Builders of small robots and indexing tables need a joint that turns a load slowly, stops it exactly and holds it when the power fails. They have little room behind the machine's wall and no wish to assemble a gear, motor, brake and encoder themselves. They ask for one closed unit: a flanged strain wave servo actuator with a brake and a multi-turn absolute encoder. It works indoors at up to 40 °C, is washed down now and then, and turns without end in both directions. After a power cut it must know its position without a homing run.

The servo drive stands in a cabinet. It supplies the 220 V motor phases, 24 V for the brake, and 5 V, a backup battery and an RS-485 link for the encoder.

| Target or limit | Value |
|---|---|
| Yearly volume | 400 |
| Cost to make | at most 1,200 dollars |
| Frame size, reduction | 20, 101:1 |
| Output torque | 58 N m rated, 102 N m peak |
| Output speed and power | up to 59 rpm; 180 W rated |
| Side load at the output face | 2,000 N |
| Holding torque, power off | the peak torque |
| Play at the output | at most 15 arcsec |
| Position kept without power | over 500 output turns |
| Outside diameter | at most 125 mm |
| Length with sockets | at most 155 mm |
| Mass | at most 3.3 kg |
| Protection | IP65 |
| Machine wall | 88 H7 bore, which the body passes through; six M5 threads on a 101 mm circle |
| Load | sixteen M3 screws on a 62 mm circle |
| Drive's cables, at the rear | M16 power and M12 signal connectors, eight poles each |

The designer's answer:

## What the numbers ask for

At 101:1 the motor must reach 59 × 101 = 5,960 rpm. Without losses it gives 58 / 101 = 0.57 N m rated and 1.01 N m at peak. Everything behind the wall must pass an 88 mm bore, so the body is 85 mm across. An offset motor with a belt can't pass, so all stages share one axis. A housed servomotor would add its own end shields and a coupling. A frameless motor avoids both, and the shaft runs in two bearings of our own.

## Which gear member stands still

| Choice | For | Against |
|---|---|---|
| Cup flexspline | Smaller outside | Its floor bolts inside 49 mm; on a 35 mm circle each screw carries 84 / 35 = 2.4 times the force |
| Hat flexspline, brim fixed | Screws on 84 mm; the housing's nose with the shaft seal reaches into the tube | Thin diaphragm |

The hat wins. With 200 teeth on the fixed flexspline and 202 on the turning circular spline, the ratio is 202 / 2 = 101, in the motor's direction. Holding the circular spline instead would give 100.

The brim is clamped between output bearing and housing. Twelve M3 screws at 2 N m pull about 2 / (0.2 × 0.003) = 3,300 N each. That takes class 12.9, which the model doesn't name yet. On a greasy face they hold 12 × 3,300 × 0.1 × 0.042 = 166 N m. The pilots carry the side load.

## One bearing for the load

The side load acts 25 mm ahead of the rollers, so it tilts the bearing with 2,000 × 0.025 = 50 N m. Two spaced ball bearings would lengthen the nose. One bought cross roller bearing for a size 20 hat gear does it in 17.5 mm; I estimate its allowed moment at 185 N m.

The load's sixteen screws pass through output plate and circular spline into this bearing's inner ring, so they must enter 20 mm. At friction 0.1 they carry 5,300 N. Peak torque and side load together ask for 102 / 0.031 + 2,000 = 5,290 N. That leaves no margin, so these faces must be clean and dry.

## Thin steel that bends twice a turn

The tube is 49 mm inside with a 0.3 mm wall. Peak torque shears it with 102 / (2π × 0.02465² × 0.0003) = 89 MPa. Under the teeth the wall is 0.5 mm. An oval lift of 0.255 mm bends it by 210,000 × 0.25 × 3 × 0.255 / 24.75² = 66 MPa, before the notch effect of the roots. Fully round roots keep that effect low. A thicker wall would bend harder in proportion.

## Taking up the play

I estimate that a micrometre of lift changes the play at the output by 9 arcsec. Holding every gear size that tightly would cost too much. The cam is therefore milled in seven grades, 0.003 mm apart in lift. Each gear set gets the lowest grade that leaves at most 10 arcsec.

The gear must also sit true to the cam. Three pilots lie between housing and circular spline. Each is drawn with 0.005 mm of play, so together they allow 0.0075 mm of offset, and 3 × 0.024 / 2 = 0.036 mm if all three are at their loosest limits. The housing's pilot is turned in one chucking with the front bearing's seat, and nothing is adjusted at assembly.

I estimate that the teeth allow about 0.013 mm of offset, which pilots at their loosest limits exceed. From the first gear on, housing, brake housing, flexspline, bearing and circular spline are therefore measured, the housing after its shrink fit. They are paired so that plays, run-outs and the shaft's tilt together put the circular spline less than 0.013 mm off the cam.

## Motor, shaft and brake

The stator is 70 mm across with a 20 mm stack. I estimate 1 N m rated and 1.8 N m peak, so the gear may lose 43 percent. One newton metre is 1 / (2π × 0.0215² × 0.02) = 17 kPa of shear on the rotor, which suits a motor without a fan.

The aluminium housing is shrunk on the stator with 0.1 mm of interference. At 100 °C, 0.1 − 70 × 11.5e-6 × 80 = 0.036 mm remains at nominal sizes. Stator and seat have no limits in the model yet; together these must take up less than that. A wave spring pushes the shaft back with 150 N against an estimated 102 N of gear thrust, which keeps the encoder's gap steady.

A brake at the output would need 102 N m. On the motor shaft 1.3 N m is enough, since 1.3 × 101 = 131 N m. Six springs of 20 N give it: 2 × 0.3 × 120 × 0.018 = 1.3 N m.

The coil must pull those 120 N off even when it is hot, the voltage low and the gap worn. I estimate that a winding 6.5 mm high would then pull 130 N, which leaves only 8 percent. Ours is 9 mm high. At the same 9 W the pull grows with the winding's section, to 130 × 9 / 6.5 = 180 N. That costs 2.5 mm of length and no more heat.

The encoder also sits on the motor shaft. Its 16 bits of turns cover 65,536 / 101 = 648 full output turns.

## Pieces, materials, processes

| Piece | Material | Process |
|---|---|---|
| Housing, brake housing, rear cover, output plate | aluminium 7075-T6 | turned, then milled and drilled |
| Flexspline | alloy steel 42CrMo4 | turned, thinned on a mandrel, teeth shaped, shot peened |
| Circular spline | ductile iron | turned, drilled, broached, blackened |
| Wave cam | alloy steel 42CrMo4 | turned, oval milled, keyway broached |
| Motor shaft | alloy steel 42CrMo4 | turned, milled, seal track hardened, seats ground |
| Brake hub | steel C45 | turned, milled, broached, blackened |
| Encoder board | FR4 | etched and soldered |

At 400 a year, dies for the body would save little, because every fit would still need turning. Bar stock it is, and the shapes stay round. The four aluminium pieces weigh about 0.9 kg. In steel they would weigh 2.5 kg and break the mass limit. Ductile iron runs well against the steel flexspline.

Bearings, motor, brake, encoder, seals and sockets are bought.

## Leads and water

No wire crosses the turning joint. Stator and brake have rigid terminal posts that reach through windows in the rear wall and take keyed plugs. Power leads run round one side of the encoder, signal leads on the other. Both have service loops, so the cover can stand open while its sockets are connected. A small board beside the encoder guards its supply and data lines against surges.

Eight O-rings close the brim's two faces, the circular spline's two faces, both body joints and both sockets. A lip seal closes the output, and a shaft seal keeps grease out of the motor.

## Assembly from both ends

1. Shrink the housing on the stator, measure it and pair it with its brake housing and gear; fit shaft seal and wave spring.
2. Build shaft, rotor, bearings, brake and brake housing into a cartridge. Slide it in from behind, guided at both ends against the magnets' pull.
3. From the front, fit the flexspline, then the cam with its flexible bearing.
4. Lower the output bearing with the circular spline over the sprung teeth, tighten the ring screws crosswise and close with the output plate.
5. Fit encoder, board, leads and cover.

Eight screws open the cover for work on encoder and leads. The brake is harder to reach: cover, output plate and wave generator must come off first.

## Check against the brief

| Target | Verdict |
|---|---|
| Volume 400 | Met by processes without dies |
| Size 20, 101:1 | Met |
| 58 and 102 N m | The brim's screws hold 166 N m; motor, gear losses and tooth fatigue to be tested; fatigue of teeth, tube and diaphragm must first be worked out with notches and thinnest wall |
| 59 rpm, 180 W | To be tested at 40 °C; the temperatures of winding and encoder are still to be worked out |
| 2,000 N | To be tested; no margin at the load's screws if greasy |
| Holding the peak torque | Met by the brake's rating, 131 N m |
| 15 arcsec | Sets are chosen for 10; to be tested. Missed when only the brake holds: its square hub adds 2 × 0.04 / 7 / 101 rad, or 23 arcsec, and needs a fit without play |
| 500 turns | Met, 648 in all; beyond that the drive must count the overflows |
| Diameter 125 mm | Met, 112 |
| Length 155 mm | Met, 141 |
| 3.3 kg | Met by estimate: 3.01 kg budgeted, the pieces sum to about 2.7 |
| IP65 | To be tested; the aluminium, iron and steel outside still need a protection against rust and pitting |
| Wall, load and cables | Bolt circles and connectors met; the 88 mm spigot swells in the shrink fit and is to be gauged after it |
| 1,200 dollars | Not costed; quotes and machining times must be summed before release; bar stock, graded cams and bought bearings serve it |

Three more weak spots remain:

- **Wind-up.** The encoder can't see the gear twist. I estimate a stiffness of 23,000 N m/rad, still to be tested; rated torque then twists it by 58 / 23,000 rad, or 520 arcsec. Whether an exact stop allows this is still to be asked of the buyers; if not, the drive must correct it by torque.
- **Brake release.** The coil's 180 N when hot, at low voltage and with a worn gap is an estimate, to be tested in that worst state before the design is released. Should the brake stay shut, the motor's 1.8 N m can drag it round and wear off the lining that must hold the load. No sensor reports this, so the drive must stop on excess torque at each start; that isn't settled yet.
- **Centring.** The 0.013 mm that the pairing keeps to is itself still to be tested, and the pairing costs gauging time. Pilots at their tightest need a push to go home.

design.py (build123d, millimetres) builds the pieces and their assembly, and ends with product, the parts list, where each made piece names the folder of its shop programs. Its other words: bodies: what moves as one, the first standing still; joins: how the copies of a body hold; joints: a tree, each at 0 in the pose drawn; flexible: thin and springy; couples: gears, screws, belts and cables; cables: drawn only; order: each copy with the way it comes from, and how far; show: about six seconds of the product at work; stands: false if it is held, hung or bolted down; mounted: what a wall, door or bench holds; bends: pressed aside as the other moves; yearly: how many are made in a year; spec: the ratings, loads, sizes and flows of such a product; drives: what moves each axis; tools: tool points with their payload; tolerances: datums, sizes and fits that matter, by piece. Part 1 of 2:

FILE: design.py
"""Flanged strain wave servo actuator: size 20, ratio 101, with brake and multi-turn absolute encoder."""

import math

from build123d import *


# Every piece is drawn about Z, with +Z toward the output. Stations (Z_...) are measured from the flange's front face.
# A turned contour is a list of (diameter, z) from front to rear; a third value chamfers that corner, a negative one rounds it.

# ---- General
EDGE = 0.5  # outside edges and lead-ins
BREAK = 0.3  # small edges
DEBURR = 0.2  # the edges of screw seats that a hand meets
PILOT_PLAY, SPIGOT_PLAY, SEAT_PLAY = 0.03, 0.08, 0.02  # off the pilots of brake and encoder, off the spigots that only guide, off the shaft under brake hub and encoder
GEAR_PLAY, GEAR_BAND = 0.005, [0, 0.02]  # off the four pilots that centre the gear on the cam, and their limits: transition fits in H6 bores
GEAR_TRUE = 0.005  # run-out of the housing's and the brim's pilot, each to the bore turned with it
BEARING_PRESS, CAM_PRESS = 0.01, 0.03  # on the shaft's two k5 seats, and on the cam's oval; the bearings' bores in the housings are H6
CAM_SEAT_PRESS = 0.02  # on the shaft under the cam, which so runs true
TAP_DRILL = {2.5: 2.05, 3: 2.5, 4: 3.3, 5: 4.2, 16: 14.5}
PITCH = {2.5: 0.45, 3: 0.5, 4: 0.7, 5: 0.8, 16: 1.5}
CLEAR = {2.5: 2.9, 3: 3.4}
RUN_OUT = 3  # pitches of drilled hole under a blind thread
DRILL_POINT = 140
PLATE_SEAT_D, SPLINE_SEAT_D, M3_SEAT_DEPTH = 6.5, 6, 3.2  # counterbores
LIP_PRESS, CASE_PRESS = 0.3, 0.2  # a seal's lip is so much smaller than its track; a rubber case so much larger than its bore
CORD = 1  # all O-rings
FACE_GROOVE_W, FACE_GROOVE_DEPTH = 1.5, 0.75
SPIGOT_GROOVE_W, SPIGOT_GROOVE_DEPTH = 1.3, 0.8

# ---- Stations
BRIM_T = 3
Z_RING = 20.5  # front of the output bearing
Z_PLATE = 28.5  # front of the circular spline
Z_FACE = 35.5  # output face
FLANGE_T = 14
Z_BRAKE_JOINT = -40
Z_COVER_JOINT = -68
Z_RIM = -88.5
LENGTH = 127.5  # over the cover's raised back, without the sockets

# ---- Flange and body
FLANGE_D, FLANGE_PCD = 112, 101
FLANGE_HOLES, FLANGE_HOLE_D = 6, 5.5
JACK_HOLES, JACK_THREAD, JACK_ANGLE = 2, 5, 90
MOUNT_D, MOUNT_L = 88, 5  # h7 spigot for the machine's wall
MOUNT_TURNED_D = MOUNT_D - 0.05  # it swells to h7 when the housing is shrunk on the stator
BODY_D = 85
BODY_SCREWS, BODY_PCD, BODY_THREAD, BODY_THREAD_DEPTH = 8, 79, 2.5, 8.5
BRAKE_JOINT_ANGLE = 17
COVER_JOINT_ANGLE = BRAKE_JOINT_ANGLE + 180 / BODY_SCREWS
NOTCH_W, NOTCH_DEPTH = 5, 3
NOTCH_MOUTH = math.sqrt(BODY_D**2 - NOTCH_W**2) / 2  # how far out a notch's flanks meet the body's skin
SPIGOT_D, SPIGOT_L, SPIGOT_GROOVE_AT = 72, 5, 2  # both body joints
DOWEL_D, DOWEL_L, DOWEL_SLIP = 2, 6, 0.03  # ISO 2338, m6, tight in one piece and free in the next
BRAKE_DOWEL_ANGLE, COVER_DOWEL_ANGLE = 120, 73
BRAKE_DOWEL_HOLE = (DOWEL_D + 0.1, DOWEL_L / 2 + EDGE)  # diameter, depth: this dowel only clocks, and leaves the centring to the spigot

# ---- Reducer
RING_D, RING_PCD, RING_SCREWS, RING_THREAD_DEPTH = 90, 84, 12, 10.5
OUTPUT_PCD, OUTPUT_HOLES, OUTPUT_HOLE_D, OUTPUT_HOLE_EDGE = 62, 16, 3.5, 0.15  # the load's M3 screws pass down to the bearing's inner ring
PLATE_SCREWS, PLATE_SCREW_ANGLE = 4, 1.5 * 360 / OUTPUT_HOLES  # midway between two holes
SPLINE_SCREW_ANGLE = PLATE_SCREW_ANGLE + 180 / PLATE_SCREWS
PLATE_DOWEL_ANGLE = PLATE_SCREW_ANGLE + 360 / OUTPUT_HOLES
SPLINE_D = 70
MODULE, FLEX_TEETH, SPLINE_TEETH = 0.25, 200, 202
RATIO = SPLINE_TEETH / (SPLINE_TEETH - FLEX_TEETH)
FLEX_FLANK, FLEX_ROOT_R, TOOTH_H = 20, 0.17, 0.4  # a flank's angle to the middle of its tooth space
WAVE = MODULE * (SPLINE_TEETH - FLEX_TEETH) / 2  # the flexspline's lift that the teeth are laid out for, in the plane of the balls
ROOT_CLEARANCE, BACKLASH = 0.12, 0.01  # at that lift; the cam's rise closes the backlash
PIN_BAND, TIP_BAND = 0.005, 0.02  # plus or minus on both splines' sizes at the gauge pins, and on their tip circles
FLEX_ROOT_D = MODULE * FLEX_TEETH
FLEX_TIP_D = FLEX_ROOT_D + 2 * TOOTH_H
SPLINE_TIP_D = FLEX_ROOT_D + 2 * (WAVE + ROOT_CLEARANCE)
FLEX_BORE, FLEX_WALL, DIAPHRAGM_T, FLEX_CORNER, FLEX_LEAD_IN = 49, 0.3, 0.3, 1, 0.15
FLEX_BORE_FIT, FLEX_TUBE_FIT, DIAPHRAGM_BAND = "JS6", "js8", 0.02  # the last is plus or minus on each face
Z_FLEX_RIM, FLEX_TOOTH_W, FLEX_RUN_OUT = 28, 8.5, 1.5
TIP_RELIEF = 0.15  # off the tips at the teeth's rear end, where the smaller wave lifts them out of mesh too late
BRIM_BORE, BRIM_PILOT_D, BRIM_PILOT_L = 75, 77, 2
BRIM_ORING = 77
INNER_BORE, SPLINE_PILOT_L, SPLINE_RELIEF_D = 54, 2, 52
SPLINE_ORING, PLATE_ORING = 54, 53  # behind and ahead of the circular spline, inside all its holes
ROLLERS, ROLLER_D, ROLLER_PCD, Z_ROLLERS = 40, 5, 70, 10.5
OUTPUT_SEAL_D, OUTPUT_SEAL_W = 78, 4.5
SEAL_NOTCH_PAIRS, SEAL_NOTCH_ANGLE, SEAL_NOTCH_SPREAD, SEAL_NOTCH_PCD, SEAL_NOTCH = 10, 107, 4, 75.2, (1.2, 0.7, 0.7)  # moulded in the seal's face: radial, across, deep
KNURLS, KNURL_DEPTH = 30, 0.1  # straight, on the ring screws' heads
PLATE_D, PLATE_LIP = 73, 2
PLATE_CENTRE_D, PLATE_CENTRE_DEPTH, DIMPLE_D, DIMPLE_DEPTH = 45, 0.3, 2.5, 0.2
PLATE_CENTRE_FLOOR_D = PLATE_CENTRE_D - 2 * PLATE_CENTRE_DEPTH  # the step slopes at 45 degrees
PLATE_POCKET_D, PLATE_POCKET_DEPTH = 51, 4

# ---- Wave generator
CAM_D, CAM_ANGLE = 35.5, 90  # mean diameter; where the long axis points
CAM_RISE = WAVE + 0.005  # it lifts the teeth until both flanks bear
CAM_GRADES, CAM_GRADE_STEP = range(-3, 4), 0.003  # the rise is made in these grades; 0 is drawn
CAM_BAND = 0.005  # plus or minus on the mean of the two axes, which sets the bearing's press fit in every grade
CAM_HALF_AXES = ((CAM_D + CAM_PRESS) / 2 + CAM_RISE, (CAM_D + CAM_PRESS) / 2 - CAM_RISE)
WAVE_BEARING_W, WAVE_BALLS, WAVE_BALL_D, WAVE_RACE_T = 8, 23, 4, 1.75
Z_WAVE_BEARING = Z_FLEX_RIM - 0.5 - WAVE_BEARING_W
Z_BALLS = Z_WAVE_BEARING + WAVE_BEARING_W / 2
Z_CAM = 14.5
CAM_BORE, CAM_HUB_D, CAM_LIP_D, CAM_LIP_T = 12, 20, 38, 1
CAM_RECESS_D, CAM_WEB = 30, 10
CAM_LEAD_IN = 1.8  # turned on the round blank; 0.3 to 0.8 of it stays on the oval
CAM_HOLES, CAM_HOLE_D, CAM_HOLE_PCD = 8, 3.5, 25
CAM_KEY = (4, 8, 2.5, 1.8)  # DIN 6885 A: width and height, length, depth in the shaft, depth in the hub
CAM_WASHER = (4.3, 15, 3)  # thick and hard, since it bridges the cam's bore

# ---- Motor and its bearings
STATOR_D, STATOR_BORE, STACK, Z_STACK = 70, 44, 20, -10
STATOR_SHRINK = 0.1  # the housing is shrunk on at 130 C; 0.035 of it is left at 100 C, which holds 85 N m
STATOR_SEAT_D = STATOR_D - STATOR_SHRINK
STATOR_KEY_D, STATOR_KEY_H, STATOR_KEY_ANGLE = 8, 0.8, 270  # a round nose along the stack clocks it in a flute of the bore
SLOTS, STATOR_TOOTH_W, YOKE, SHOE, SLOT_MOUTH, END_TURN = 18, 4, 3, 1.2, 2, 3
POLES, MAGNET_T, MAGNET_ARC, BAND_T, AIR_GAP = 16, 2.5, 19, 0.2, 0.5
ROTOR_BORE, BOND = 20, 0.04
MAGNET_D = STATOR_BORE - 2 * (AIR_GAP + BAND_T)
FRONT_BEARING, Z_FRONT_BEARING = (17, 35, 10), -5  # 6003: bore, outside, width
REAR_BEARING, Z_REAR_BEARING = (15, 32, 9), -67.5  # 6002
REAR_LIP_D, REAR_LIP_T = 26, 2  # it stops the rear bearing, and its bore centres the encoder
BEARING_BALLS = 10
WAVE_SPRING_H, WAVE_SPRING_PRESS = 2, 0.2  # its 150 N hold the shaft back on the lip against the gear's thrust, 102 N at peak torque
SHAFT_SEAL = (15, 24, 5)  # DIN 3760
NOSE_D, Z_NOSE, Z_MOTOR_WALL, SEAL_STOP_D, STATOR_STOP_D = 42, 13.5, -5, 20, 68  # 2 of air round the end turns
COLLAR_D, COLLAR_L = 24, 2.5
RELIEF_W, RELIEF_DEPTH = 1.1, 0.2  # at each ground shoulder
HUB_CLIP = (16.2, 1, 1.1)  # DIN 471 17: groove diameter, thickness, groove width
SHAFT_CLIP = (14.3, 1, 1.1)  # DIN 471 15

# ---- Brake
# The armature covers both poles. Against 120 N of springs the coil pulls over 310 N cold, and 180 N at 100 C and 21.6 V with the gap worn to 0.2.
BRAKE_D, Z_BRAKE, BRAKE_ROOM_D, BRAKE_PILOT_L = 56, -57, 68, 1.4  # the pilot enters the rear bearing's seat, and shuts the bearing in
BRAKE_BODY_T, BRAKE_GAP, ARMATURE_T, DISC_T, BRAKE_PLATE_T = 11.85, 0.15, 2.5, 2, 1.5
BRAKE_T = BRAKE_BODY_T + BRAKE_GAP + ARMATURE_T + DISC_T + BRAKE_PLATE_T
BRAKE_BORE, COIL_BORE, COIL_D, COIL_H, DISC_D = 27, 34, 44, 9, 44
BRAKE_PCD, BRAKE_SCREWS, BRAKE_ANGLE, BRAKE_THREAD_DEPTH = 50, 3, 0, 7.5
BRAKE_SPRINGS, BRAKE_SPRING_D, BRAKE_SPRING_SEAT = 6, 3.2, 6.5  # coil springs, 10 long when free, 20 N each as fitted; drawn as tubes
HUB_BORE, HUB_SQUARE, HUB_SQUARE_L, HUB_D, HUB_L, HUB_PLAY = 17, 22, 7, BRAKE_BORE - 1, 11, 0.08
HUB_KEY = (5, 10, 3, 2.3)
Z_HUB = Z_STACK - STACK - COLLAR_L - HUB_L

# ---- Encoder and its board
Z_WALL = Z_REAR_BEARING - REAR_LIP_T  # back of the brake housing's wall
Z_ENCODER_HUB, STUB_D, STUB_L, STUB_FLAT, STUB_FLAT_L = -70.5, 8, 4, 3, 3.5  # the flat lies so far from the axis
ENCODER_D, ENCODER_H, ENCODER_WALL, ENCODER_PILOT_L, ENCODER_BORE, ENCODER_CAP_D = 36, 12, 1, 1, 23, 7
ENCODER_HUB_D, ENCODER_HUB_L, CODE_DISC_D = 12, 6, 30
ENCODER_PCD, ENCODER_SCREWS, ENCODER_ANGLE, ENCODER_DOWEL_ANGLE, ENCODER_EAR_W, ENCODER_EAR_T = 44, 2, 90, 205, 6, 3
BOARD_D, BOARD_BORE, BOARD_EDGE, BOARD_CORNER, BOARD_T = 66, 39, 13, 1.5, 1.6  # a crescent beside the encoder, from x = BOARD_EDGE outward
BOARD_PCD, BOARD_ANGLES, BOARD_HOLE_D = 53, (-47, 47), 2.7
WALL_THREAD_DEPTH = 6.5  # for encoder, board and earth
SPACER_D, SPACER_L = 5, 3
LOCK_WASHER = (3.2, 5.5, 0.45)
HEADER_DEPTH, HEADER_T, PLUG_L, PLUG_OUT, PLUG_GRIP = 4.25, 2.9, 5, 2, 0.06  # JST SH, 1 mm pitch
SIGNAL_POLES, ENCODER_POLES = 6, 5  # unlike, so that the plugs can't be swapped; the encoder has one return for supply and battery

# ---- Terminals and cover
# Stator and brake have rigid terminal posts, which reach through windows in the wall and are plugged from behind.
# A post is (radius, angle, width, poles); no plug fits another post.
PHASE_POST, THERMISTOR_POST, BRAKE_POST = (30.8, 90, 12, 3), (30.8, 135, 7, 2), (23.5, 150, 9, 2)
POSTS = [PHASE_POST, THERMISTOR_POST, BRAKE_POST]
POST_T, POST_WALL, POST_PLAY, POST_PLUG_IN, POST_PLUG_OUT = 4.4, 0.7, 1.2, 5, 6
EARTH_R, EARTH_ANGLE, LUG_T, LUG_REACH = 29.5, 113, 0.8, 5.5
SADDLE_R, SADDLE_ANGLE, SADDLE_PEG_D, SADDLE_PEG_L, SADDLE_GRIP, SADDLE_EYE, Z_SADDLE_EYE = 28, 180, 3, 4, 0.15, (7.2, 3.8), -81
COVER_BACK_D, COVER_BACK_T, COVER_ROOM_D, COVER_BORE_DEPTH = 73, 4.5, 64, 16
SOCKET_R, POWER_ANGLE, SIGNAL_ANGLE, SOCKET_THREAD, SOCKET_THREAD_L = 22.5, 235, 305, 16, 6  # both on M16 x 1.5
# A socket is (coupling thread, its bore, contact circle, carrier): M16 x 0.75 for power, M12 x 1 to IEC 61076-2 for signals.
POWER_SOCKET, SIGNAL_SOCKET = (16, 12.4, 7, 12), (12, 8.4, 5.4, 10)
SOCKET_FLATS, SOCKET_POLES, CARRIER_L = 20, 8, 5
Z_BACK = Z_FACE - LENGTH
Z_BOARD = Z_WALL - SPACER_L
Z_SOCKET = Z_BACK + SOCKET_THREAD_L  # where the wires enter

# ---- Turned contours
HOUSING_OUTSIDE = [
    (NOSE_D, Z_NOSE, EDGE), (NOSE_D, BRIM_T - EDGE, -1), (BRIM_BORE - GEAR_PLAY, BRIM_T - EDGE, EDGE), (BRIM_BORE - GEAR_PLAY, 0),
    (FLANGE_D, 0, EDGE), (FLANGE_D, -FLANGE_T, EDGE), (MOUNT_TURNED_D, -FLANGE_T), (MOUNT_TURNED_D, -FLANGE_T - MOUNT_L, EDGE),
    (BODY_D, -FLANGE_T - MOUNT_L), (BODY_D, Z_BRAKE_JOINT, EDGE)]
Z_SPRING_SEAT = Z_FRONT_BEARING + FRONT_BEARING[2] + WAVE_SPRING_H
Z_SHAFT_SEAL = Z_NOSE - SHAFT_SEAL[2]
HOUSING_INSIDE = [
    (SHAFT_SEAL[1], Z_NOSE, EDGE), (SHAFT_SEAL[1], Z_SHAFT_SEAL), (SEAL_STOP_D, Z_SHAFT_SEAL), (SEAL_STOP_D, Z_SPRING_SEAT),
    (FRONT_BEARING[1], Z_SPRING_SEAT), (FRONT_BEARING[1], Z_MOTOR_WALL, EDGE), (STATOR_STOP_D, Z_MOTOR_WALL, -1), (STATOR_STOP_D, Z_STACK),
    (STATOR_SEAT_D, Z_STACK), (STATOR_SEAT_D, Z_BRAKE_JOINT + SPIGOT_L + EDGE, EDGE), (SPIGOT_D, Z_BRAKE_JOINT + SPIGOT_L + EDGE), (SPIGOT_D, Z_BRAKE_JOINT, EDGE)]

# The brake housing's origin lies in its joint with the housing. The stator's shrink fit widens the bore there, so the spigot slides in.
BRAKE_HOUSING_L = Z_BRAKE_JOINT - Z_COVER_JOINT
BRAKE_FLOOR = Z_BRAKE - Z_BRAKE_JOINT
BRAKE_WALL = Z_WALL - Z_BRAKE_JOINT
BRAKE_BACK = -BRAKE_HOUSING_L - SPIGOT_L
REAR_SEAT = Z_REAR_BEARING - Z_BRAKE_JOINT
BRAKE_HOUSING_OUTSIDE = [
    (SPIGOT_D - GEAR_PLAY, SPIGOT_L, BREAK), (SPIGOT_D - GEAR_PLAY, 0), (BODY_D, 0, EDGE),
    (BODY_D, -BRAKE_HOUSING_L, EDGE), (SPIGOT_D - SPIGOT_PLAY, -BRAKE_HOUSING_L), (SPIGOT_D - SPIGOT_PLAY, BRAKE_BACK, EDGE)]
BRAKE_HOUSING_INSIDE = [
    (BRAKE_ROOM_D, SPIGOT_L, BREAK), (BRAKE_ROOM_D, BRAKE_FLOOR), (REAR_BEARING[1], BRAKE_FLOOR, BREAK), (REAR_BEARING[1], REAR_SEAT),
    (REAR_LIP_D, REAR_SEAT), (REAR_LIP_D, BRAKE_WALL, BREAK), (BRAKE_ROOM_D, BRAKE_WALL), (BRAKE_ROOM_D, BRAKE_BACK, BREAK)]
# A groove is (root diameter, front edge, width).
SPIGOT_GROOVES = [(SPIGOT_D - 2 * SPIGOT_GROOVE_DEPTH, z, SPIGOT_GROOVE_W) for z in (SPIGOT_GROOVE_AT + SPIGOT_GROOVE_W, -BRAKE_HOUSING_L - SPIGOT_GROOVE_AT)]

# The cover's origin lies in its joint with the brake housing.
COVER_L = Z_COVER_JOINT - Z_RIM
COVER_BACK = Z_BACK - Z_COVER_JOINT
COVER_FLOOR = COVER_BACK + COVER_BACK_T
COVER_OUTSIDE = [(BODY_D, 0, EDGE), (BODY_D, -COVER_L, BREAK), (COVER_BACK_D, -COVER_L), (COVER_BACK_D, COVER_BACK, EDGE)]
COVER_INSIDE = [(SPIGOT_D, 0, EDGE), (SPIGOT_D, -COVER_BORE_DEPTH, -1), (COVER_ROOM_D, -COVER_BORE_DEPTH, EDGE), (COVER_ROOM_D, COVER_FLOOR, -1), (0, COVER_FLOOR)]

# The output plate's origin lies in its seat on the circular spline.
PLATE_T = Z_FACE - Z_PLATE
PLATE_OUTSIDE = [(PLATE_D, PLATE_T, BREAK), (PLATE_D, -PLATE_LIP, BREAK)]
PLATE_INSIDE = [(0, PLATE_POCKET_DEPTH), (PLATE_POCKET_D, PLATE_POCKET_DEPTH, -0.5), (PLATE_POCKET_D, 0), (SPLINE_D, 0), (SPLINE_D, -PLATE_LIP, BREAK)]

# The circular spline's origin lies in its seat on the bearing.
SPLINE_T = Z_PLATE - Z_RING
SPLINE_OUTSIDE = [(SPLINE_D - SPIGOT_PLAY, SPLINE_T, EDGE), (SPLINE_D - SPIGOT_PLAY, 0, BREAK), (INNER_BORE - GEAR_PLAY, 0), (INNER_BORE - GEAR_PLAY, -SPLINE_PILOT_L, BREAK)]
SPLINE_INSIDE = [(SPLINE_TIP_D, SPLINE_T), (SPLINE_TIP_D, EDGE), (SPLINE_RELIEF_D, 0), (SPLINE_RELIEF_D, -SPLINE_PILOT_L, BREAK)]  # the cone leads the teeth in

FLEX_TUBE_D = FLEX_BORE + 2 * FLEX_WALL
Z_DIAPHRAGM = BRIM_T + BRIM_PILOT_L
Z_FLEX_TEETH = Z_FLEX_RIM - FLEX_TOOTH_W
# The sprung tube cones from its diaphragm. Ahead of the balls the teeth sink by just that flare, so they mesh evenly up to the rim.
LEAD_RELIEF = WAVE * (Z_FLEX_RIM - Z_BALLS) / (Z_BALLS - Z_DIAPHRAGM + DIAPHRAGM_T / 2)
FLEX_OUTSIDE = [
    (FLEX_TIP_D - 2 * LEAD_RELIEF, Z_FLEX_RIM, BREAK), (FLEX_TIP_D, Z_BALLS), (FLEX_TIP_D - 2 * TIP_RELIEF, Z_FLEX_TEETH + FLEX_RUN_OUT),
    (FLEX_TUBE_D, Z_FLEX_TEETH), (FLEX_TUBE_D, Z_DIAPHRAGM, -FLEX_CORNER),
    (BRIM_PILOT_D - GEAR_PLAY, Z_DIAPHRAGM, BREAK), (BRIM_PILOT_D - GEAR_PLAY, BRIM_T), (RING_D, BRIM_T, BREAK), (RING_D, 0, BREAK)]
FLEX_INSIDE = [(FLEX_BORE, Z_FLEX_RIM, FLEX_LEAD_IN), (FLEX_BORE, Z_DIAPHRAGM - DIAPHRAGM_T, -FLEX_CORNER - FLEX_WALL), (BRIM_BORE, Z_DIAPHRAGM - DIAPHRAGM_T, -0.8), (BRIM_BORE, 0, BREAK)]

# The cam's origin lies in its seat on the shaft.
CAM_TRACK = Z_WAVE_BEARING - Z_CAM
CAM_LIP = CAM_TRACK + WAVE_BEARING_W
CAM_L = CAM_LIP + CAM_LIP_T
CAM_OUTSIDE = [(CAM_LIP_D, CAM_L, BREAK), (CAM_LIP_D, CAM_TRACK, CAM_LEAD_IN), (CAM_HUB_D, CAM_TRACK, -0.8), (CAM_HUB_D, 0, BREAK)]
CAM_INSIDE = [(CAM_RECESS_D, CAM_L, BREAK), (CAM_RECESS_D, CAM_WEB), (CAM_BORE, CAM_WEB, BREAK), (CAM_BORE, 0, EDGE)]

Z_SHAFT_FRONT = Z_CAM + CAM_WEB - EDGE
Z_SHAFT_REAR = Z_ENCODER_HUB - STUB_L
Z_COLLAR = Z_STACK - STACK
Z_JOURNAL = Z_FRONT_BEARING + FRONT_BEARING[2] + 1
Z_REAR_SHOULDER = Z_REAR_BEARING + REAR_BEARING[2]
FRONT_JOURNAL, REAR_JOURNAL = FRONT_BEARING[0] + BEARING_PRESS, REAR_BEARING[0] + BEARING_PRESS
SHAFT_OUTSIDE = [
    (CAM_BORE + CAM_SEAT_PRESS, Z_SHAFT_FRONT, BREAK), (CAM_BORE + CAM_SEAT_PRESS, Z_CAM), (SHAFT_SEAL[0], Z_CAM, EDGE), (SHAFT_SEAL[0], Z_JOURNAL),
    (FRONT_JOURNAL, Z_JOURNAL, EDGE), (FRONT_JOURNAL, Z_FRONT_BEARING), (ROTOR_BORE - BOND, Z_FRONT_BEARING, BREAK), (ROTOR_BORE - BOND, Z_COLLAR),
    (COLLAR_D, Z_COLLAR, BREAK), (COLLAR_D, Z_COLLAR - COLLAR_L, BREAK), (HUB_BORE - SEAT_PLAY, Z_COLLAR - COLLAR_L), (HUB_BORE - SEAT_PLAY, Z_REAR_SHOULDER, BREAK),
    (REAR_JOURNAL, Z_REAR_SHOULDER), (REAR_JOURNAL, Z_ENCODER_HUB, EDGE), (STUB_D - SEAT_PLAY, Z_ENCODER_HUB), (STUB_D - SEAT_PLAY, Z_SHAFT_REAR, BREAK)]
SHAFT_FRONT_GROOVES = [(FRONT_BEARING[0] - 2 * RELIEF_DEPTH, Z_FRONT_BEARING + RELIEF_W, RELIEF_W), (ROTOR_BORE - 2 * RELIEF_DEPTH, Z_COLLAR + RELIEF_W, RELIEF_W)]
SHAFT_REAR_GROOVES = [(HUB_CLIP[0], Z_HUB, HUB_CLIP[2]), (REAR_BEARING[0] - 2 * RELIEF_DEPTH, Z_REAR_SHOULDER, RELIEF_W), (SHAFT_CLIP[0], Z_REAR_BEARING, SHAFT_CLIP[2])]
SHAFT_KEYS = [(CAM_KEY, CAM_BORE, Z_CAM + CAM_WEB / 2 - BREAK), (HUB_KEY, HUB_BORE, Z_HUB + HUB_L / 2 - BREAK)]  # key, seat diameter, middle
SHAFT_FRONT_THREAD, SHAFT_REAR_THREAD = (4, 8), (3, 7)  # size, depth

HUB_OUTSIDE = [(HUB_D, HUB_L, EDGE), (HUB_D, 0, EDGE)]
HUB_INSIDE = [(HUB_BORE, HUB_L, EDGE), (HUB_BORE, 0, BREAK)]

LOW = (Align.CENTER, Align.CENTER, Align.MIN)
HIGH = (Align.CENTER, Align.CENTER, Align.MAX)


# ---- Sketches and patterns
def polar(radius, angle):
    return radius * math.cos(math.radians(angle)), radius * math.sin(math.radians(angle))


def bolt_circle(pcd, count, angle=0):
    return [polar(pcd / 2, angle + 360 * k / count) for k in range(count)]


def section(outside, inside=(), grooves=()):
    """Half section of a turned piece, for a revolve about Z."""
    points = [*outside, *reversed(inside)]
    with BuildSketch(Plane.XZ) as sketch:
        Polygon(*[(d / 2, z) for d, z, *_ in points], align=None)
        for d, z, edge in (p for p in points if len(p) == 3):
            corner = sketch.vertices().sort_by_distance((d / 2, z, 0))[0]
            if edge > 0:
                chamfer(corner, edge)
            else:
                fillet(corner, -edge)
        for root, front, width in grooves:
            with Locations((root / 2, front)):
                Rectangle(2, width, align=(Align.MIN, Align.MAX), mode=Mode.SUBTRACT)
    return sketch.sketch


def band(bore, outside, z0, z1):
    """Half section of a plain ring."""
    return section([(outside, z1), (outside, z0)], [(bore, z1), (bore, z0)])


def face_groove(oring, z0, z1):
    """Half section of the face groove for an O-ring of that bore."""
    return band(oring + CORD - FACE_GROOVE_W, oring + CORD + FACE_GROOVE_W, z0, z1)


def drilled_depth(thread, depth):
    return depth + RUN_OUT * PITCH[thread]


def point_length(d):
    return d / 2 / math.tan(math.radians(DRILL_POINT / 2))


def hole(contour):
    """A hole as a solid of revolution, its mouth at the origin."""
    with BuildPart() as tool:
        revolve(section([(0, 0), *contour]), Axis.Z)
    return tool.part


def tapped(thread, depth):
    """A blind tapped hole down from the origin, with the drilled run-out under it."""
    core, bottom = TAP_DRILL[thread], drilled_depth(thread, depth)
    return hole([(thread, 0), (thread, -depth), (core, -depth), (core, -bottom), (0, -bottom - point_length(core))])


def drilled(d, depth):
    """A blind drilled hole down from the origin."""
    return hole([(d, 0), (d, -depth), (0, -depth - point_length(d))])


def through(d, length, edge=BREAK):
    """A through hole down from the origin, with a chamfered mouth."""
    return hole([(d + 2 * edge, 0), (d, -edge), (d, -length), (0, -length)])


def dowel_hole(slip=0):
    """A reamed blind hole for half a dowel, down from the origin; the dowel stands on the floor of the tight one."""
    depth = DOWEL_L / 2 + (EDGE if slip else 0)
    return hole([(DOWEL_D + slip, 0), (DOWEL_D + slip, -depth), (DOWEL_D - 0.2, -depth), (DOWEL_D - 0.2, -depth - 1), (0, -depth - 1 - point_length(DOWEL_D - 0.2))])


def front(z, places):
    """Places on a face that looks toward the output."""
    return [Pos(x, y, z) for x, y in places]


def back(z, places):
    """Places on a face that looks toward the rear."""
    return [Pos(x, y, z) * Rot(180, 0, 0) for x, y in places]


def notches(z, angle, width=NOTCH_W):
    """The open seats of a body joint's screw heads."""
    with BuildSketch(Plane.XY.offset(z)) as sketch:
        with PolarLocations(BODY_PCD / 2 + NOTCH_W / 2, BODY_SCREWS, angle):
            SlotCenterToCenter(NOTCH_W, width)
    return sketch.sketch


def tooth_space(root_d, root_r, flank, side):
    """One tooth space on +X: its mouth, the end of its round root, the root's middle, and back. side is 1 on an outer, -1 on an inner gear."""
    a, depth = math.radians(flank), 1.5 * TOOTH_H
    half = [(h, (root_r + (h - root_r) * math.sin(a)) / math.cos(a)) for h in (depth, root_r * (1 - math.sin(a)))]
    return [(root_d / 2 + side * h, y) for h, y in (*half, (0, 0), *((h, -y) for h, y in half[::-1]))]


def space_sketch(space, z=0, sunk=0):
    with BuildSketch(Plane.XY.offset(z).shift_origin((-sunk, 0, z))) as sketch:
        with BuildLine():
            ThreePointArc(*space[1:4])
            Polyline(space[3], space[4], space[0], space[1])
        make_face()
    return sketch.sketch


def post_section(width, play=0):
    """A terminal post seen along the axis, with X pointing outward."""
    with BuildSketch() as sketch:
        SlotOverall(width + play, POST_T + play, rotation=90)
    return sketch.sketch


def post_place(post, z):
    return Rot(0, 0, post[1]) * Pos(post[0], 0, z)


# The circular spline's space is the flexspline's tooth, moved out by the wave and widened by the backlash.
FLEX_SPACE = tooth_space(FLEX_ROOT_D, FLEX_ROOT_R, FLEX_FLANK, 1)
FLEX_LAND = math.pi * FLEX_TIP_D / FLEX_TEETH - 2 * (FLEX_SPACE[1][1] + (FLEX_TIP_D / 2 - FLEX_SPACE[1][0]) * math.tan(math.radians(FLEX_FLANK)))
SPLINE_FLANK = FLEX_FLANK - 180 / FLEX_TEETH
SPLINE_ROOT_R = (FLEX_LAND + BACKLASH) / 2 / math.cos(math.radians(SPLINE_FLANK))
SPLINE_ROOT_D = FLEX_TIP_D + 2 * (WAVE + SPLINE_ROOT_R * (1 - math.sin(math.radians(SPLINE_FLANK))))
SPLINE_SPACE = tooth_space(SPLINE_ROOT_D, SPLINE_ROOT_R, SPLINE_FLANK, -1)
FLEX_SPACE_ANGLE, SPLINE_SPACE_ANGLE = CAM_ANGLE + 180 / FLEX_TEETH, CAM_ANGLE  # a tooth stands in a space on the cam's long axis

CENTRE = [(0, 0)]
RING_HOLES = bolt_circle(RING_PCD, RING_SCREWS)
FLANGE_BOLTS = bolt_circle(FLANGE_PCD, FLANGE_HOLES)
JACK_BOLTS = bolt_circle(FLANGE_PCD, JACK_HOLES, JACK_ANGLE)
LOAD_HOLES = bolt_circle(OUTPUT_PCD, OUTPUT_HOLES)
PLATE_HOLES = bolt_circle(OUTPUT_PCD, PLATE_SCREWS, PLATE_SCREW_ANGLE)
SPLINE_HOLES = bolt_circle(OUTPUT_PCD, PLATE_SCREWS, SPLINE_SCREW_ANGLE)
PLATE_DOWEL = [polar(OUTPUT_PCD / 2, PLATE_DOWEL_ANGLE)]
BRAKE_JOINT_HOLES = bolt_circle(BODY_PCD, BODY_SCREWS, BRAKE_JOINT_ANGLE)
COVER_JOINT_HOLES = bolt_circle(BODY_PCD, BODY_SCREWS, COVER_JOINT_ANGLE)
BRAKE_DOWEL = [polar(BODY_PCD / 2, BRAKE_DOWEL_ANGLE)]
COVER_DOWEL = [polar(BODY_PCD / 2, COVER_DOWEL_ANGLE)]
BRAKE_HOLES = bolt_circle(BRAKE_PCD, BRAKE_SCREWS, BRAKE_ANGLE)
BRAKE_SPRING_SEATS = bolt_circle(BRAKE_PCD, BRAKE_SPRINGS, BRAKE_ANGLE + 180 / BRAKE_SPRINGS)
BOARD_HOLES = [polar(BOARD_PCD / 2, angle) for angle in BOARD_ANGLES]
ENCODER_HOLES = bolt_circle(ENCODER_PCD, ENCODER_SCREWS, ENCODER_ANGLE)
ENCODER_DOWEL = [polar(ENCODER_PCD / 2, ENCODER_DOWEL_ANGLE)]
STATOR_KEY = [polar(STATOR_D / 2 + STATOR_KEY_H - STATOR_KEY_D / 2, STATOR_KEY_ANGLE)]
CAM_LIGHTENING = bolt_circle(CAM_HOLE_PCD, CAM_HOLES, 180 / CAM_HOLES)
SADDLE_HOLE = [polar(SADDLE_R, SADDLE_ANGLE)]
EARTH_HOLE = [polar(EARTH_R, EARTH_ANGLE)]
SOCKET_HOLES = [polar(SOCKET_R, POWER_ANGLE), polar(SOCKET_R, SIGNAL_ANGLE)]


# ---- Made pieces
def make_housing():
    with BuildPart() as housing:
        revolve(section(HOUSING_OUTSIDE, HOUSING_INSIDE), Axis.Z)
        revolve(face_groove(BRIM_ORING, -FACE_GROOVE_DEPTH, 0), Axis.Z, mode=Mode.SUBTRACT)
        with Locations(front(0, FLANGE_BOLTS)):
            add(through(FLANGE_HOLE_D, FLANGE_T), mode=Mode.SUBTRACT)
        with Locations(front(0, JACK_BOLTS)):
            add(through(JACK_THREAD, FLANGE_T), mode=Mode.SUBTRACT)
        with Locations(front(Z_STACK, STATOR_KEY)):
            Cylinder(STATOR_KEY_D / 2, Z_STACK - Z_BRAKE_JOINT, align=HIGH, mode=Mode.SUBTRACT)
        with Locations(front(0, RING_HOLES)):
            add(tapped(3, RING_THREAD_DEPTH), mode=Mode.SUBTRACT)
        with Locations(back(Z_BRAKE_JOINT, BRAKE_JOINT_HOLES)):
            add(tapped(BODY_THREAD, BODY_THREAD_DEPTH), mode=Mode.SUBTRACT)
        with Locations(back(Z_BRAKE_JOINT, BRAKE_DOWEL)):
            add(dowel_hole(), mode=Mode.SUBTRACT)
    return housing.part


def make_brake_housing():
    with BuildPart() as ring:
        revolve(section(BRAKE_HOUSING_OUTSIDE, BRAKE_HOUSING_INSIDE, SPIGOT_GROOVES), Axis.Z)
        extrude(notches(-BRAKE_HOUSING_L, BRAKE_JOINT_ANGLE), NOTCH_DEPTH, mode=Mode.SUBTRACT)
        with Locations(front(0, BRAKE_JOINT_HOLES)):
            Cylinder(CLEAR[BODY_THREAD] / 2, BRAKE_HOUSING_L, align=HIGH, mode=Mode.SUBTRACT)
        with Locations(back(-BRAKE_HOUSING_L, COVER_JOINT_HOLES)):
            add(tapped(BODY_THREAD, BODY_THREAD_DEPTH), mode=Mode.SUBTRACT)
        with Locations(front(0, BRAKE_DOWEL)):
            add(drilled(*BRAKE_DOWEL_HOLE), mode=Mode.SUBTRACT)
        with Locations(back(-BRAKE_HOUSING_L, COVER_DOWEL)):
            add(dowel_hole(), mode=Mode.SUBTRACT)
        with Locations(front(BRAKE_FLOOR, BRAKE_HOLES)):
            add(tapped(2.5, BRAKE_THREAD_DEPTH), mode=Mode.SUBTRACT)
        with Locations(back(BRAKE_WALL, BOARD_HOLES + ENCODER_HOLES)):
            add(tapped(2.5, WALL_THREAD_DEPTH), mode=Mode.SUBTRACT)
        with Locations(back(BRAKE_WALL, EARTH_HOLE)):
            add(tapped(3, WALL_THREAD_DEPTH), mode=Mode.SUBTRACT)
        with Locations(back(BRAKE_WALL, ENCODER_DOWEL)):
            add(dowel_hole(), mode=Mode.SUBTRACT)
        with Locations(back(BRAKE_WALL, SADDLE_HOLE)):
            add(drilled(SADDLE_PEG_D, SADDLE_PEG_L + 1), mode=Mode.SUBTRACT)
        for post in POSTS:
            extrude(post_place(post, BRAKE_WALL) * post_section(post[2], POST_PLAY), BRAKE_FLOOR - BRAKE_WALL, mode=Mode.SUBTRACT)
    return ring.part


def make_rear_cover():
    with BuildPart() as cover:
        revolve(section([*COVER_OUTSIDE, (0, COVER_BACK)], COVER_INSIDE), Axis.Z)
        extrude(notches(-COVER_L, COVER_JOINT_ANGLE), NOTCH_DEPTH, mode=Mode.SUBTRACT)
        # The notches' edges are broken on the rim and at both corners of each mouth.
        extrude(notches(-COVER_L, COVER_JOINT_ANGLE, NOTCH_W + 2 * DEBURR), DEBURR, taper=45, mode=Mode.SUBTRACT)
        with BuildSketch(Plane.XY.offset(-COVER_L)):
            with PolarLocations(NOTCH_MOUTH, BODY_SCREWS, COVER_JOINT_ANGLE), GridLocations(0, NOTCH_W, 1, 2):
                RegularPolygon(DEBURR, 4)
        extrude(amount=NOTCH_DEPTH, mode=Mode.SUBTRACT)
        with Locations(front(0, COVER_JOINT_HOLES)):
            Cylinder(CLEAR[BODY_THREAD] / 2, COVER_L, align=HIGH, mode=Mode.SUBTRACT)
        with Locations(front(0, COVER_DOWEL)):
            add(dowel_hole(DOWEL_SLIP), mode=Mode.SUBTRACT)
        with Locations(front(COVER_FLOOR, SOCKET_HOLES)):
            Cylinder(SOCKET_THREAD / 2, COVER_BACK_T, align=HIGH, mode=Mode.SUBTRACT)
    return cover.part


def make_output_plate():
    with BuildPart() as plate:
        revolve(section([(0, PLATE_T), *PLATE_OUTSIDE], PLATE_INSIDE), Axis.Z)
        with Locations((0, 0, PLATE_T)):
            Cone(PLATE_CENTRE_FLOOR_D / 2, PLATE_CENTRE_D / 2, PLATE_CENTRE_DEPTH, align=HIGH, mode=Mode.SUBTRACT)
        with Locations((0, 0, PLATE_T - PLATE_CENTRE_DEPTH)):
            Cylinder(DIMPLE_D / 2, DIMPLE_DEPTH, align=HIGH, mode=Mode.SUBTRACT)
        revolve(face_groove(PLATE_ORING, 0, FACE_GROOVE_DEPTH), Axis.Z, mode=Mode.SUBTRACT)
        with Locations(front(PLATE_T, LOAD_HOLES)):
            add(through(OUTPUT_HOLE_D, PLATE_T, OUTPUT_HOLE_EDGE), mode=Mode.SUBTRACT)
        with Locations(front(PLATE_T, PLATE_HOLES)):
            Hole(CLEAR[3] / 2, PLATE_T)
            add(through(PLATE_SEAT_D, M3_SEAT_DEPTH, DEBURR), mode=Mode.SUBTRACT)
        with Locations(back(0, PLATE_DOWEL)):
            add(dowel_hole(DOWEL_SLIP), mode=Mode.SUBTRACT)
    return plate.part


def make_flexspline():
    """Drawn round, as it is made; the wave generator springs its toothed end oval by CAM_RISE."""
    with BuildPart() as space:
        loft([space_sketch(FLEX_SPACE, z, sunk).face() for z, sunk in ((Z_FLEX_TEETH, 0), (Z_BALLS, 0), (Z_FLEX_RIM, LEAD_RELIEF))], ruled=True)
    with BuildPart() as flexspline:
        revolve(section(FLEX_OUTSIDE, FLEX_INSIDE), Axis.Z)
        with PolarLocations(0, FLEX_TEETH, FLEX_SPACE_ANGLE):
            add(space.part, mode=Mode.SUBTRACT)
        with Locations(front(BRIM_T, RING_HOLES)):
            Cylinder(CLEAR[3] / 2, BRIM_T, align=HIGH, mode=Mode.SUBTRACT)
    return flexspline.part


def make_circular_spline():
    with BuildPart() as spline:
        revolve(section(SPLINE_OUTSIDE, SPLINE_INSIDE), Axis.Z)
        with Locations(front(SPLINE_T, LOAD_HOLES)):
            Hole(OUTPUT_HOLE_D / 2, SPLINE_T)
        with Locations(front(SPLINE_T, PLATE_HOLES)):
            Hole(CLEAR[3] / 2, SPLINE_T)
        with Locations(front(SPLINE_T, SPLINE_HOLES)):
            CounterBoreHole(CLEAR[3] / 2, SPLINE_SEAT_D / 2, M3_SEAT_DEPTH, SPLINE_T)
        with Locations(front(SPLINE_T, PLATE_DOWEL)):
            add(dowel_hole(), mode=Mode.SUBTRACT)
        with BuildSketch():
            with PolarLocations(0, SPLINE_TEETH, SPLINE_SPACE_ANGLE):
                add(space_sketch(SPLINE_SPACE))
        extrude(amount=SPLINE_T, mode=Mode.SUBTRACT)
    return spline.part


def keyway(key, bore):
    """A hub's keyway, toward +X."""
    with BuildSketch() as sketch:
        Rectangle(bore / 2 + key[3], key[0], align=(Align.MIN, Align.CENTER))
    return sketch.sketch


def make_cam():
    with BuildPart() as cam:
        revolve(section(CAM_OUTSIDE, CAM_INSIDE), Axis.Z)
        with BuildSketch(Plane.XY.offset(CAM_TRACK)):  # finish milled in tempered steel, not profile ground
            Circle(CAM_LIP_D)
            Ellipse(*CAM_HALF_AXES, mode=Mode.SUBTRACT)
        extrude(amount=WAVE_BEARING_W, mode=Mode.SUBTRACT)
        with Locations(front(CAM_WEB, CAM_LIGHTENING)):
            Hole(CAM_HOLE_D / 2, CAM_WEB)
        extrude(keyway(CAM_KEY, CAM_BORE), CAM_L, mode=Mode.SUBTRACT)
    return cam.part


def make_motor_shaft():
    with BuildPart() as shaft:
        revolve(section([(0, Z_SHAFT_FRONT), *SHAFT_OUTSIDE, (0, Z_SHAFT_REAR)], grooves=SHAFT_FRONT_GROOVES + SHAFT_REAR_GROOVES), Axis.Z)
        for (width, length, depth, _), d, z in SHAFT_KEYS:
            with BuildSketch(Plane.YZ.offset(d / 2 - depth)):
                with Locations((0, z)):
                    SlotOverall(length, width, rotation=90)
            extrude(amount=depth, mode=Mode.SUBTRACT)
        with Locations((STUB_FLAT, 0, Z_SHAFT_REAR)):
            Box(STUB_D, STUB_D, STUB_FLAT_L, align=(Align.MIN, Align.CENTER, Align.MIN), mode=Mode.SUBTRACT)
        with Locations(front(Z_SHAFT_FRONT, CENTRE)):
            add(tapped(*SHAFT_FRONT_THREAD), mode=Mode.SUBTRACT)
        with Locations(back(Z_SHAFT_REAR, CENTRE)):
            add(tapped(*SHAFT_REAR_THREAD), mode=Mode.SUBTRACT)
    return shaft.part


def make_brake_hub():
    flats = HUB_SQUARE - HUB_PLAY
    with BuildPart() as hub:
        revolve(section(HUB_OUTSIDE, HUB_INSIDE), Axis.Z)
        with BuildPart(mode=Mode.SUBTRACT):  # all round the square, which leads into the friction disc
            Cylinder(HUB_D, HUB_SQUARE_L, align=LOW)
            for z, across in ((0, flats - 2 * EDGE), (EDGE, flats), (HUB_SQUARE_L, flats)):
                with BuildSketch(Plane.XY.offset(z)):
                    Rectangle(across, across, rotation=45)
            loft(ruled=True, mode=Mode.SUBTRACT)
        extrude(keyway(HUB_KEY, HUB_BORE), HUB_L, mode=Mode.SUBTRACT)
    return hub.part

def make_encoder_board():
    """Drawn as seen from the rear, its parts on top. It guards the encoder's supplies and data pair against surges."""
    with BuildPart() as board:
        with BuildSketch() as crescent:
            Circle(BOARD_D / 2)
            Circle(BOARD_BORE / 2, mode=Mode.SUBTRACT)
            with Locations((-BOARD_EDGE, 0)):
                Rectangle(BOARD_D, BOARD_D, align=(Align.MAX, Align.CENTER), mode=Mode.INTERSECT)
            fillet(crescent.vertices(), BOARD_CORNER)
            with Locations([(-x, y) for x, y in BOARD_HOLES]):
                Circle(BOARD_HOLE_D / 2, mode=Mode.SUBTRACT)
        extrude(amount=BOARD_T)
    return board.part


# ---- Output bearing (bought): its two rings are drawn at their stations
# Each ring's pilot bore is ground H6, and runs true to its raceway within 0.01
RACE = ROLLER_D / math.sqrt(2) + 0.03  # half diagonal of the raceway's square
RACE_GAP = 0.5
Z_OUTPUT_SEAL = Z_RING - OUTPUT_SEAL_W
Z_INNER_RING = Z_DIAPHRAGM + 1
INNER_THREAD_DEPTH = 6


def raceway(side):
    """The V of the outer (side 1) or inner ring (side -1), front to rear."""
    d = ROLLER_PCD + side * 2 * RACE_GAP
    return [(d, Z_ROLLERS + RACE - RACE_GAP), (ROLLER_PCD + side * 2 * RACE, Z_ROLLERS), (d, Z_ROLLERS - RACE + RACE_GAP)]


def make_bearing_outer_ring():
    bore = ROLLER_PCD + 2 * RACE_GAP
    with BuildPart() as ring:
        revolve(section([(RING_D, Z_RING, BREAK), (RING_D, BRIM_T, BREAK)],
                        [(OUTPUT_SEAL_D, Z_RING, BREAK), (OUTPUT_SEAL_D, Z_OUTPUT_SEAL), (bore, Z_OUTPUT_SEAL), *raceway(1),
                         (bore, Z_INNER_RING), (BRIM_PILOT_D, Z_INNER_RING), (BRIM_PILOT_D, BRIM_T)]), Axis.Z)
        revolve(band(0, BRIM_ORING + 2.7 * CORD, BRIM_T, BRIM_T + FACE_GROOVE_DEPTH), Axis.Z, mode=Mode.SUBTRACT)
        with Locations(front(Z_RING, RING_HOLES)):
            Hole(CLEAR[3] / 2, Z_RING)
    return ring.part


def make_bearing_inner_ring():
    land = ROLLER_PCD - 2 * RACE_GAP
    with BuildPart() as ring:
        revolve(section([(SPLINE_D, Z_RING, BREAK), (SPLINE_D, Z_OUTPUT_SEAL - EDGE), (land, Z_OUTPUT_SEAL - 1), *raceway(-1), (land, Z_INNER_RING, BREAK)],
                        [(INNER_BORE, Z_RING), (INNER_BORE, Z_INNER_RING, EDGE)]), Axis.Z)
        revolve(band(0, SPLINE_ORING + 2.8 * CORD, Z_RING - FACE_GROOVE_DEPTH, Z_RING), Axis.Z, mode=Mode.SUBTRACT)
        with Locations(front(Z_RING, LOAD_HOLES + PLATE_HOLES + SPLINE_HOLES)):
            add(tapped(3, INNER_THREAD_DEPTH), mode=Mode.SUBTRACT)
    return ring.part


def make_roller():
    with BuildPart() as roller:
        Cylinder(ROLLER_D / 2, ROLLER_D - 0.1)
    return roller.part


def make_output_seal():
    """Rubber on a steel case: a flat band, a groove and the lip toward the front."""
    outside, bore, w = OUTPUT_SEAL_D, SPLINE_D, OUTPUT_SEAL_W
    with BuildPart() as seal:
        revolve(section([(outside, w, BREAK), (outside, 0, BREAK), (outside - 2, 0), (outside - 2, w - 1.5), (bore + 3, w - 1.5), (bore + 3, 1), (bore + 1.5, 1), (bore - LIP_PRESS, 1.7),
                         (bore + 1, 2.7), (bore, w - 0.6), (bore, w - 0.3), (bore + 2, w - 0.3), (bore + 2.6, w - 0.7), (bore + 3.6, w), (outside - 3.6, w),
                         (outside - 3.6, w - 0.3), (outside - 2, w - 0.3), (outside - 2, w)]), Axis.Z)
        for side in (-1, 1):
            with Locations((0, 0, w)), PolarLocations(SEAL_NOTCH_PCD / 2, SEAL_NOTCH_PAIRS, SEAL_NOTCH_ANGLE + side * SEAL_NOTCH_SPREAD / 2):
                Box(*SEAL_NOTCH, align=HIGH, mode=Mode.SUBTRACT)
    return seal.part


# ---- Flexible bearing (bought), drawn as the cam holds it, with the long axis on X
# The cam's press fit closes its radial play by 0.026
WAVE_BALL_PCD = (CAM_D + FLEX_BORE) / 2


def oval(d):
    with BuildSketch() as sketch:
        Ellipse(d / 2 + CAM_RISE, d / 2 - CAM_RISE)
    return sketch.sketch


def wave_race(bore, outside):
    with BuildPart() as race:
        extrude(oval(outside), WAVE_BEARING_W / 2, both=True)
        extrude(oval(bore), WAVE_BEARING_W / 2, both=True, mode=Mode.SUBTRACT)
        chamfer([edge for edge in race.edges().filter_by(Plane.XY) if abs(edge.center().Z) > 1], BREAK)
        with BuildSketch(Plane.XZ):
            with Locations((WAVE_BALL_PCD / 2 + CAM_RISE, 0)):
                Circle(WAVE_BALL_D / 2 + 0.02)
        sweep(path=oval(WAVE_BALL_PCD).edge(), mode=Mode.SUBTRACT)
    return race.part


WAVE_BALL_PLACES = [((WAVE_BALL_PCD / 2 + CAM_RISE) * x, (WAVE_BALL_PCD / 2 - CAM_RISE) * y) for x, y in bolt_circle(2, WAVE_BALLS)]


def make_wave_cage():
    with BuildPart() as cage:
        revolve(band(WAVE_BALL_PCD - 2, WAVE_BALL_PCD + 2, -0.8, 3.4), Axis.Z)
        with Locations(WAVE_BALL_PLACES):
            Sphere(WAVE_BALL_D / 2 + 0.05, mode=Mode.SUBTRACT)
    return cage.part


def make_ball(d):
    with BuildPart() as ball:
        Sphere(d / 2)
    return ball.part


# ---- Frameless motor (bought)
def make_stator_core():
    slot_bottom = STATOR_D / 2 - YOKE
    with BuildPart() as core:
        with BuildSketch():
            Circle(STATOR_D / 2)
            with Locations(STATOR_KEY):
                Circle((STATOR_KEY_D - SPIGOT_PLAY) / 2)
            Circle(slot_bottom, mode=Mode.SUBTRACT)
            Circle(STATOR_BORE / 2 + SHOE)
            with PolarLocations(STATOR_BORE / 2, SLOTS):
                Rectangle(slot_bottom + 1 - STATOR_BORE / 2, STATOR_TOOTH_W, align=(Align.MIN, Align.CENTER))
            with PolarLocations(STATOR_BORE / 2, SLOTS, 180 / SLOTS):
                Rectangle(4 * SHOE, SLOT_MOUTH, mode=Mode.SUBTRACT)
            Circle(STATOR_BORE / 2, mode=Mode.SUBTRACT)
        extrude(amount=STACK)
    return core.part


def make_stator_coil():
    """One tooth's coil; it thickens outward to fill the slot."""
    inner, outer = STATOR_BORE / 2 + SHOE + 0.2, STATOR_D / 2 - YOKE - 0.6
    with BuildPart() as coil:
        for r in (inner, outer):
            width = 2 * r * math.tan(math.pi / SLOTS) - 0.4
            with BuildSketch(Plane.YZ.offset(r)):
                RectangleRounded(width, STACK + 2 * END_TURN, END_TURN)
        loft()
        Box(STATOR_D, STATOR_TOOTH_W, STACK, mode=Mode.SUBTRACT)
    return coil.part


def make_magnet():
    with BuildPart() as magnet:
        revolve(band(MAGNET_D - 2 * MAGNET_T, MAGNET_D, 0, STACK), Axis.Z, MAGNET_ARC)
    return magnet.part


# ---- Brake (bought), drawn released, as it runs: the coil holds the armature, and the disc is free by BRAKE_GAP
def make_brake_body():
    with BuildPart() as body:
        revolve(section([(BRAKE_D, BRAKE_BODY_T), (BRAKE_D, 0, EDGE), (REAR_BEARING[1] - PILOT_PLAY, 0), (REAR_BEARING[1] - PILOT_PLAY, -BRAKE_PILOT_L, BREAK)],
                        [(BRAKE_BORE, BRAKE_BODY_T), (BRAKE_BORE, -BRAKE_PILOT_L)]), Axis.Z)
        revolve(band(COIL_BORE, COIL_D, BRAKE_BODY_T - COIL_H - BREAK, BRAKE_BODY_T), Axis.Z, mode=Mode.SUBTRACT)
        with Locations(front(BRAKE_BODY_T, BRAKE_SPRING_SEATS)):
            Cylinder(BRAKE_SPRING_D / 2 + 0.1, BRAKE_SPRING_SEAT, align=HIGH, mode=Mode.SUBTRACT)
        with Locations(front(BRAKE_BODY_T, BRAKE_HOLES)):
            Hole(CLEAR[2.5] / 2, BRAKE_BODY_T)
    return body.part


def make_brake_plate(thickness, hole_d):
    """The armature, which slides on the three pillars, and the cover plate, which stands on them."""
    with BuildPart() as plate:
        with BuildSketch():
            Circle(BRAKE_D / 2)
            Circle(BRAKE_BORE / 2, mode=Mode.SUBTRACT)
            with Locations(BRAKE_HOLES):
                Circle(hole_d / 2, mode=Mode.SUBTRACT)
        extrude(amount=thickness)
    return plate.part


def make_friction_disc():
    with BuildPart() as disc:
        with BuildSketch():
            Circle(DISC_D / 2)
            RectangleRounded(HUB_SQUARE, HUB_SQUARE, 2, rotation=45, mode=Mode.SUBTRACT)
        extrude(amount=DISC_T)
        chamfer(disc.faces().sort_by(Axis.Z)[-1].inner_wires()[0].edges(), EDGE)
    return disc.part


# ---- Encoder (bought): a closed kit without bearings; its optics and board are left out
def make_encoder_body():
    """z = 0 is its seat on the wall. A pilot centres it and the third ear takes the dowel."""
    inside = ENCODER_D - 2 * ENCODER_WALL
    with BuildPart() as body:
        with BuildSketch():
            for x, y in ENCODER_HOLES + ENCODER_DOWEL:
                SlotCenterPoint((0.8 * x, 0.8 * y), (x, y), ENCODER_EAR_W)
            Circle((ENCODER_D - ENCODER_WALL) / 2, mode=Mode.SUBTRACT)
            with Locations(ENCODER_HOLES):
                Circle(CLEAR[2.5] / 2, mode=Mode.SUBTRACT)
            with Locations(ENCODER_DOWEL):
                Circle((DOWEL_D + SPIGOT_PLAY) / 2, mode=Mode.SUBTRACT)
        extrude(amount=-ENCODER_EAR_T)
        revolve(section([(REAR_LIP_D - PILOT_PLAY, ENCODER_PILOT_L, BREAK), (REAR_LIP_D - PILOT_PLAY, 0), (ENCODER_D, 0), (ENCODER_D, -ENCODER_H, EDGE)],
                        [(ENCODER_BORE, ENCODER_PILOT_L), (ENCODER_BORE, -ENCODER_WALL), (inside, -ENCODER_WALL), (inside, ENCODER_WALL - ENCODER_H),
                         (ENCODER_CAP_D, ENCODER_WALL - ENCODER_H), (ENCODER_CAP_D, -ENCODER_H)]), Axis.Z)
    return body.part


def make_encoder_rotor():
    """Stainless hub and code disc; z = 0 is its seat on the shaft, and a flat in its bore clocks it."""
    floor = -STUB_L - EDGE
    with BuildPart() as rotor:
        revolve(section([(ENCODER_HUB_D, 0, BREAK), (ENCODER_HUB_D, -2), (CODE_DISC_D, -2), (CODE_DISC_D, -3), (ENCODER_HUB_D, -3), (ENCODER_HUB_D, -ENCODER_HUB_L, BREAK)],
                        [(STUB_D, 0, BREAK), (STUB_D, floor), (CLEAR[3], floor), (CLEAR[3], -ENCODER_HUB_L)]), Axis.Z)
        with Locations((STUB_FLAT + SEAT_PLAY, 0, floor)):
            Box(1.5, 6, STUB_FLAT_L, align=(Align.MIN, Align.CENTER, Align.MIN))
    return rotor.part


def make_encoder_cap():
    """It shuts the hole over the encoder's screw, and ends flush inside the lid."""
    with BuildPart() as cap:
        revolve(section([(0, 0.6), (ENCODER_CAP_D + 2, 0.6, BREAK), (ENCODER_CAP_D + 2, 0), (ENCODER_CAP_D + CASE_PRESS, 0),
                         (ENCODER_CAP_D + CASE_PRESS, -ENCODER_WALL, BREAK), (0, -ENCODER_WALL)]), Axis.Z)
    return cap.part


# ---- Standard parts
def make_ring(bore, outside, height, edge=0):
    corner = (edge,) if edge else ()
    with BuildPart() as ring:
        revolve(section([(outside, height, *corner), (outside, 0, *corner)], [(bore, height, *corner), (bore, 0, *corner)]), Axis.Z)
    return ring.part


def make_cap_screw(d, length, knurled=False):
    """ISO 4762."""
    head, key = {2.5: (4.5, 2), 3: (5.5, 2.5), 4: (7, 3)}[d]
    with BuildPart() as screw:
        revolve(section([(0, d), (head, d, d / 10), (head, 0), (d, 0), (d, -length, d * 0.12), (0, -length)]), Axis.Z)
        with BuildSketch(Plane.XY.offset(d)):
            RegularPolygon(key / 2, 6, major_radius=False)
        extrude(amount=-0.55 * d, mode=Mode.SUBTRACT)
        if knurled:
            with BuildSketch(Plane.XY.offset(BREAK)):
                with PolarLocations(head / 2, KNURLS):
                    RegularPolygon(KNURL_DEPTH, 4)
            extrude(amount=d, mode=Mode.SUBTRACT)
    return screw.part


def make_dowel():
    with BuildPart() as dowel:
        revolve(section([(0, DOWEL_L), (DOWEL_D, DOWEL_L, 0.2), (DOWEL_D, 0, 0.2), (0, 0)]), Axis.Z)
    return dowel.part


def make_key(key):
    """DIN 6885 A, standing on its seat at x = 0."""
    with BuildPart() as part:
        with BuildSketch(Plane.YZ):
            SlotOverall(key[1], key[0], rotation=90)
        extrude(amount=key[0])
    return part.part


def ball_size(bearing):
    """Diameter of a deep-groove bearing's balls, and of their circle."""
    bore, outside, _ = bearing
    return 0.27 * (outside - bore), (bore + outside) / 2


def make_bearing_ring(bearing, outer):
    """One ring of a sealed deep-groove bearing; the two seals go with the outer one."""
    bore, outside, width = bearing
    ball, pcd = ball_size(bearing)
    land = pcd - 0.65 * ball
    with BuildPart() as ring:
        if outer:
            revolve(section([(outside, width, BREAK), (outside, 0, BREAK)], [(2 * pcd - land, width), (2 * pcd - land, 0)]), Axis.Z)
            for z in (0.4, width - 1):
                revolve(band(land + 0.1, outside - 2, z, z + 0.6), Axis.Z)
        else:
            revolve(section([(land, width), (land, 0)], [(bore, width, BREAK), (bore, 0, BREAK)]), Axis.Z)
        with Locations((0, 0, width / 2)):
            Torus(pcd / 2, ball / 2 + 0.01, mode=Mode.SUBTRACT)
    return ring.part


def make_circlip(clip, width, lug):
    """DIN 471, with its two lugs."""
    seat, thickness, _ = clip
    with BuildPart() as circlip:
        with BuildSketch():
            Circle(seat / 2 + width)
            Circle(seat / 2, mode=Mode.SUBTRACT)
            with PolarLocations((seat + lug) / 2, 2, -14, 56):
                Circle(lug / 2 - 0.1)
                Circle(lug / 5, mode=Mode.SUBTRACT)
            Rectangle(seat, seat / 12, align=(Align.MIN, Align.CENTER), mode=Mode.SUBTRACT)
        extrude(amount=thickness)
    return circlip.part
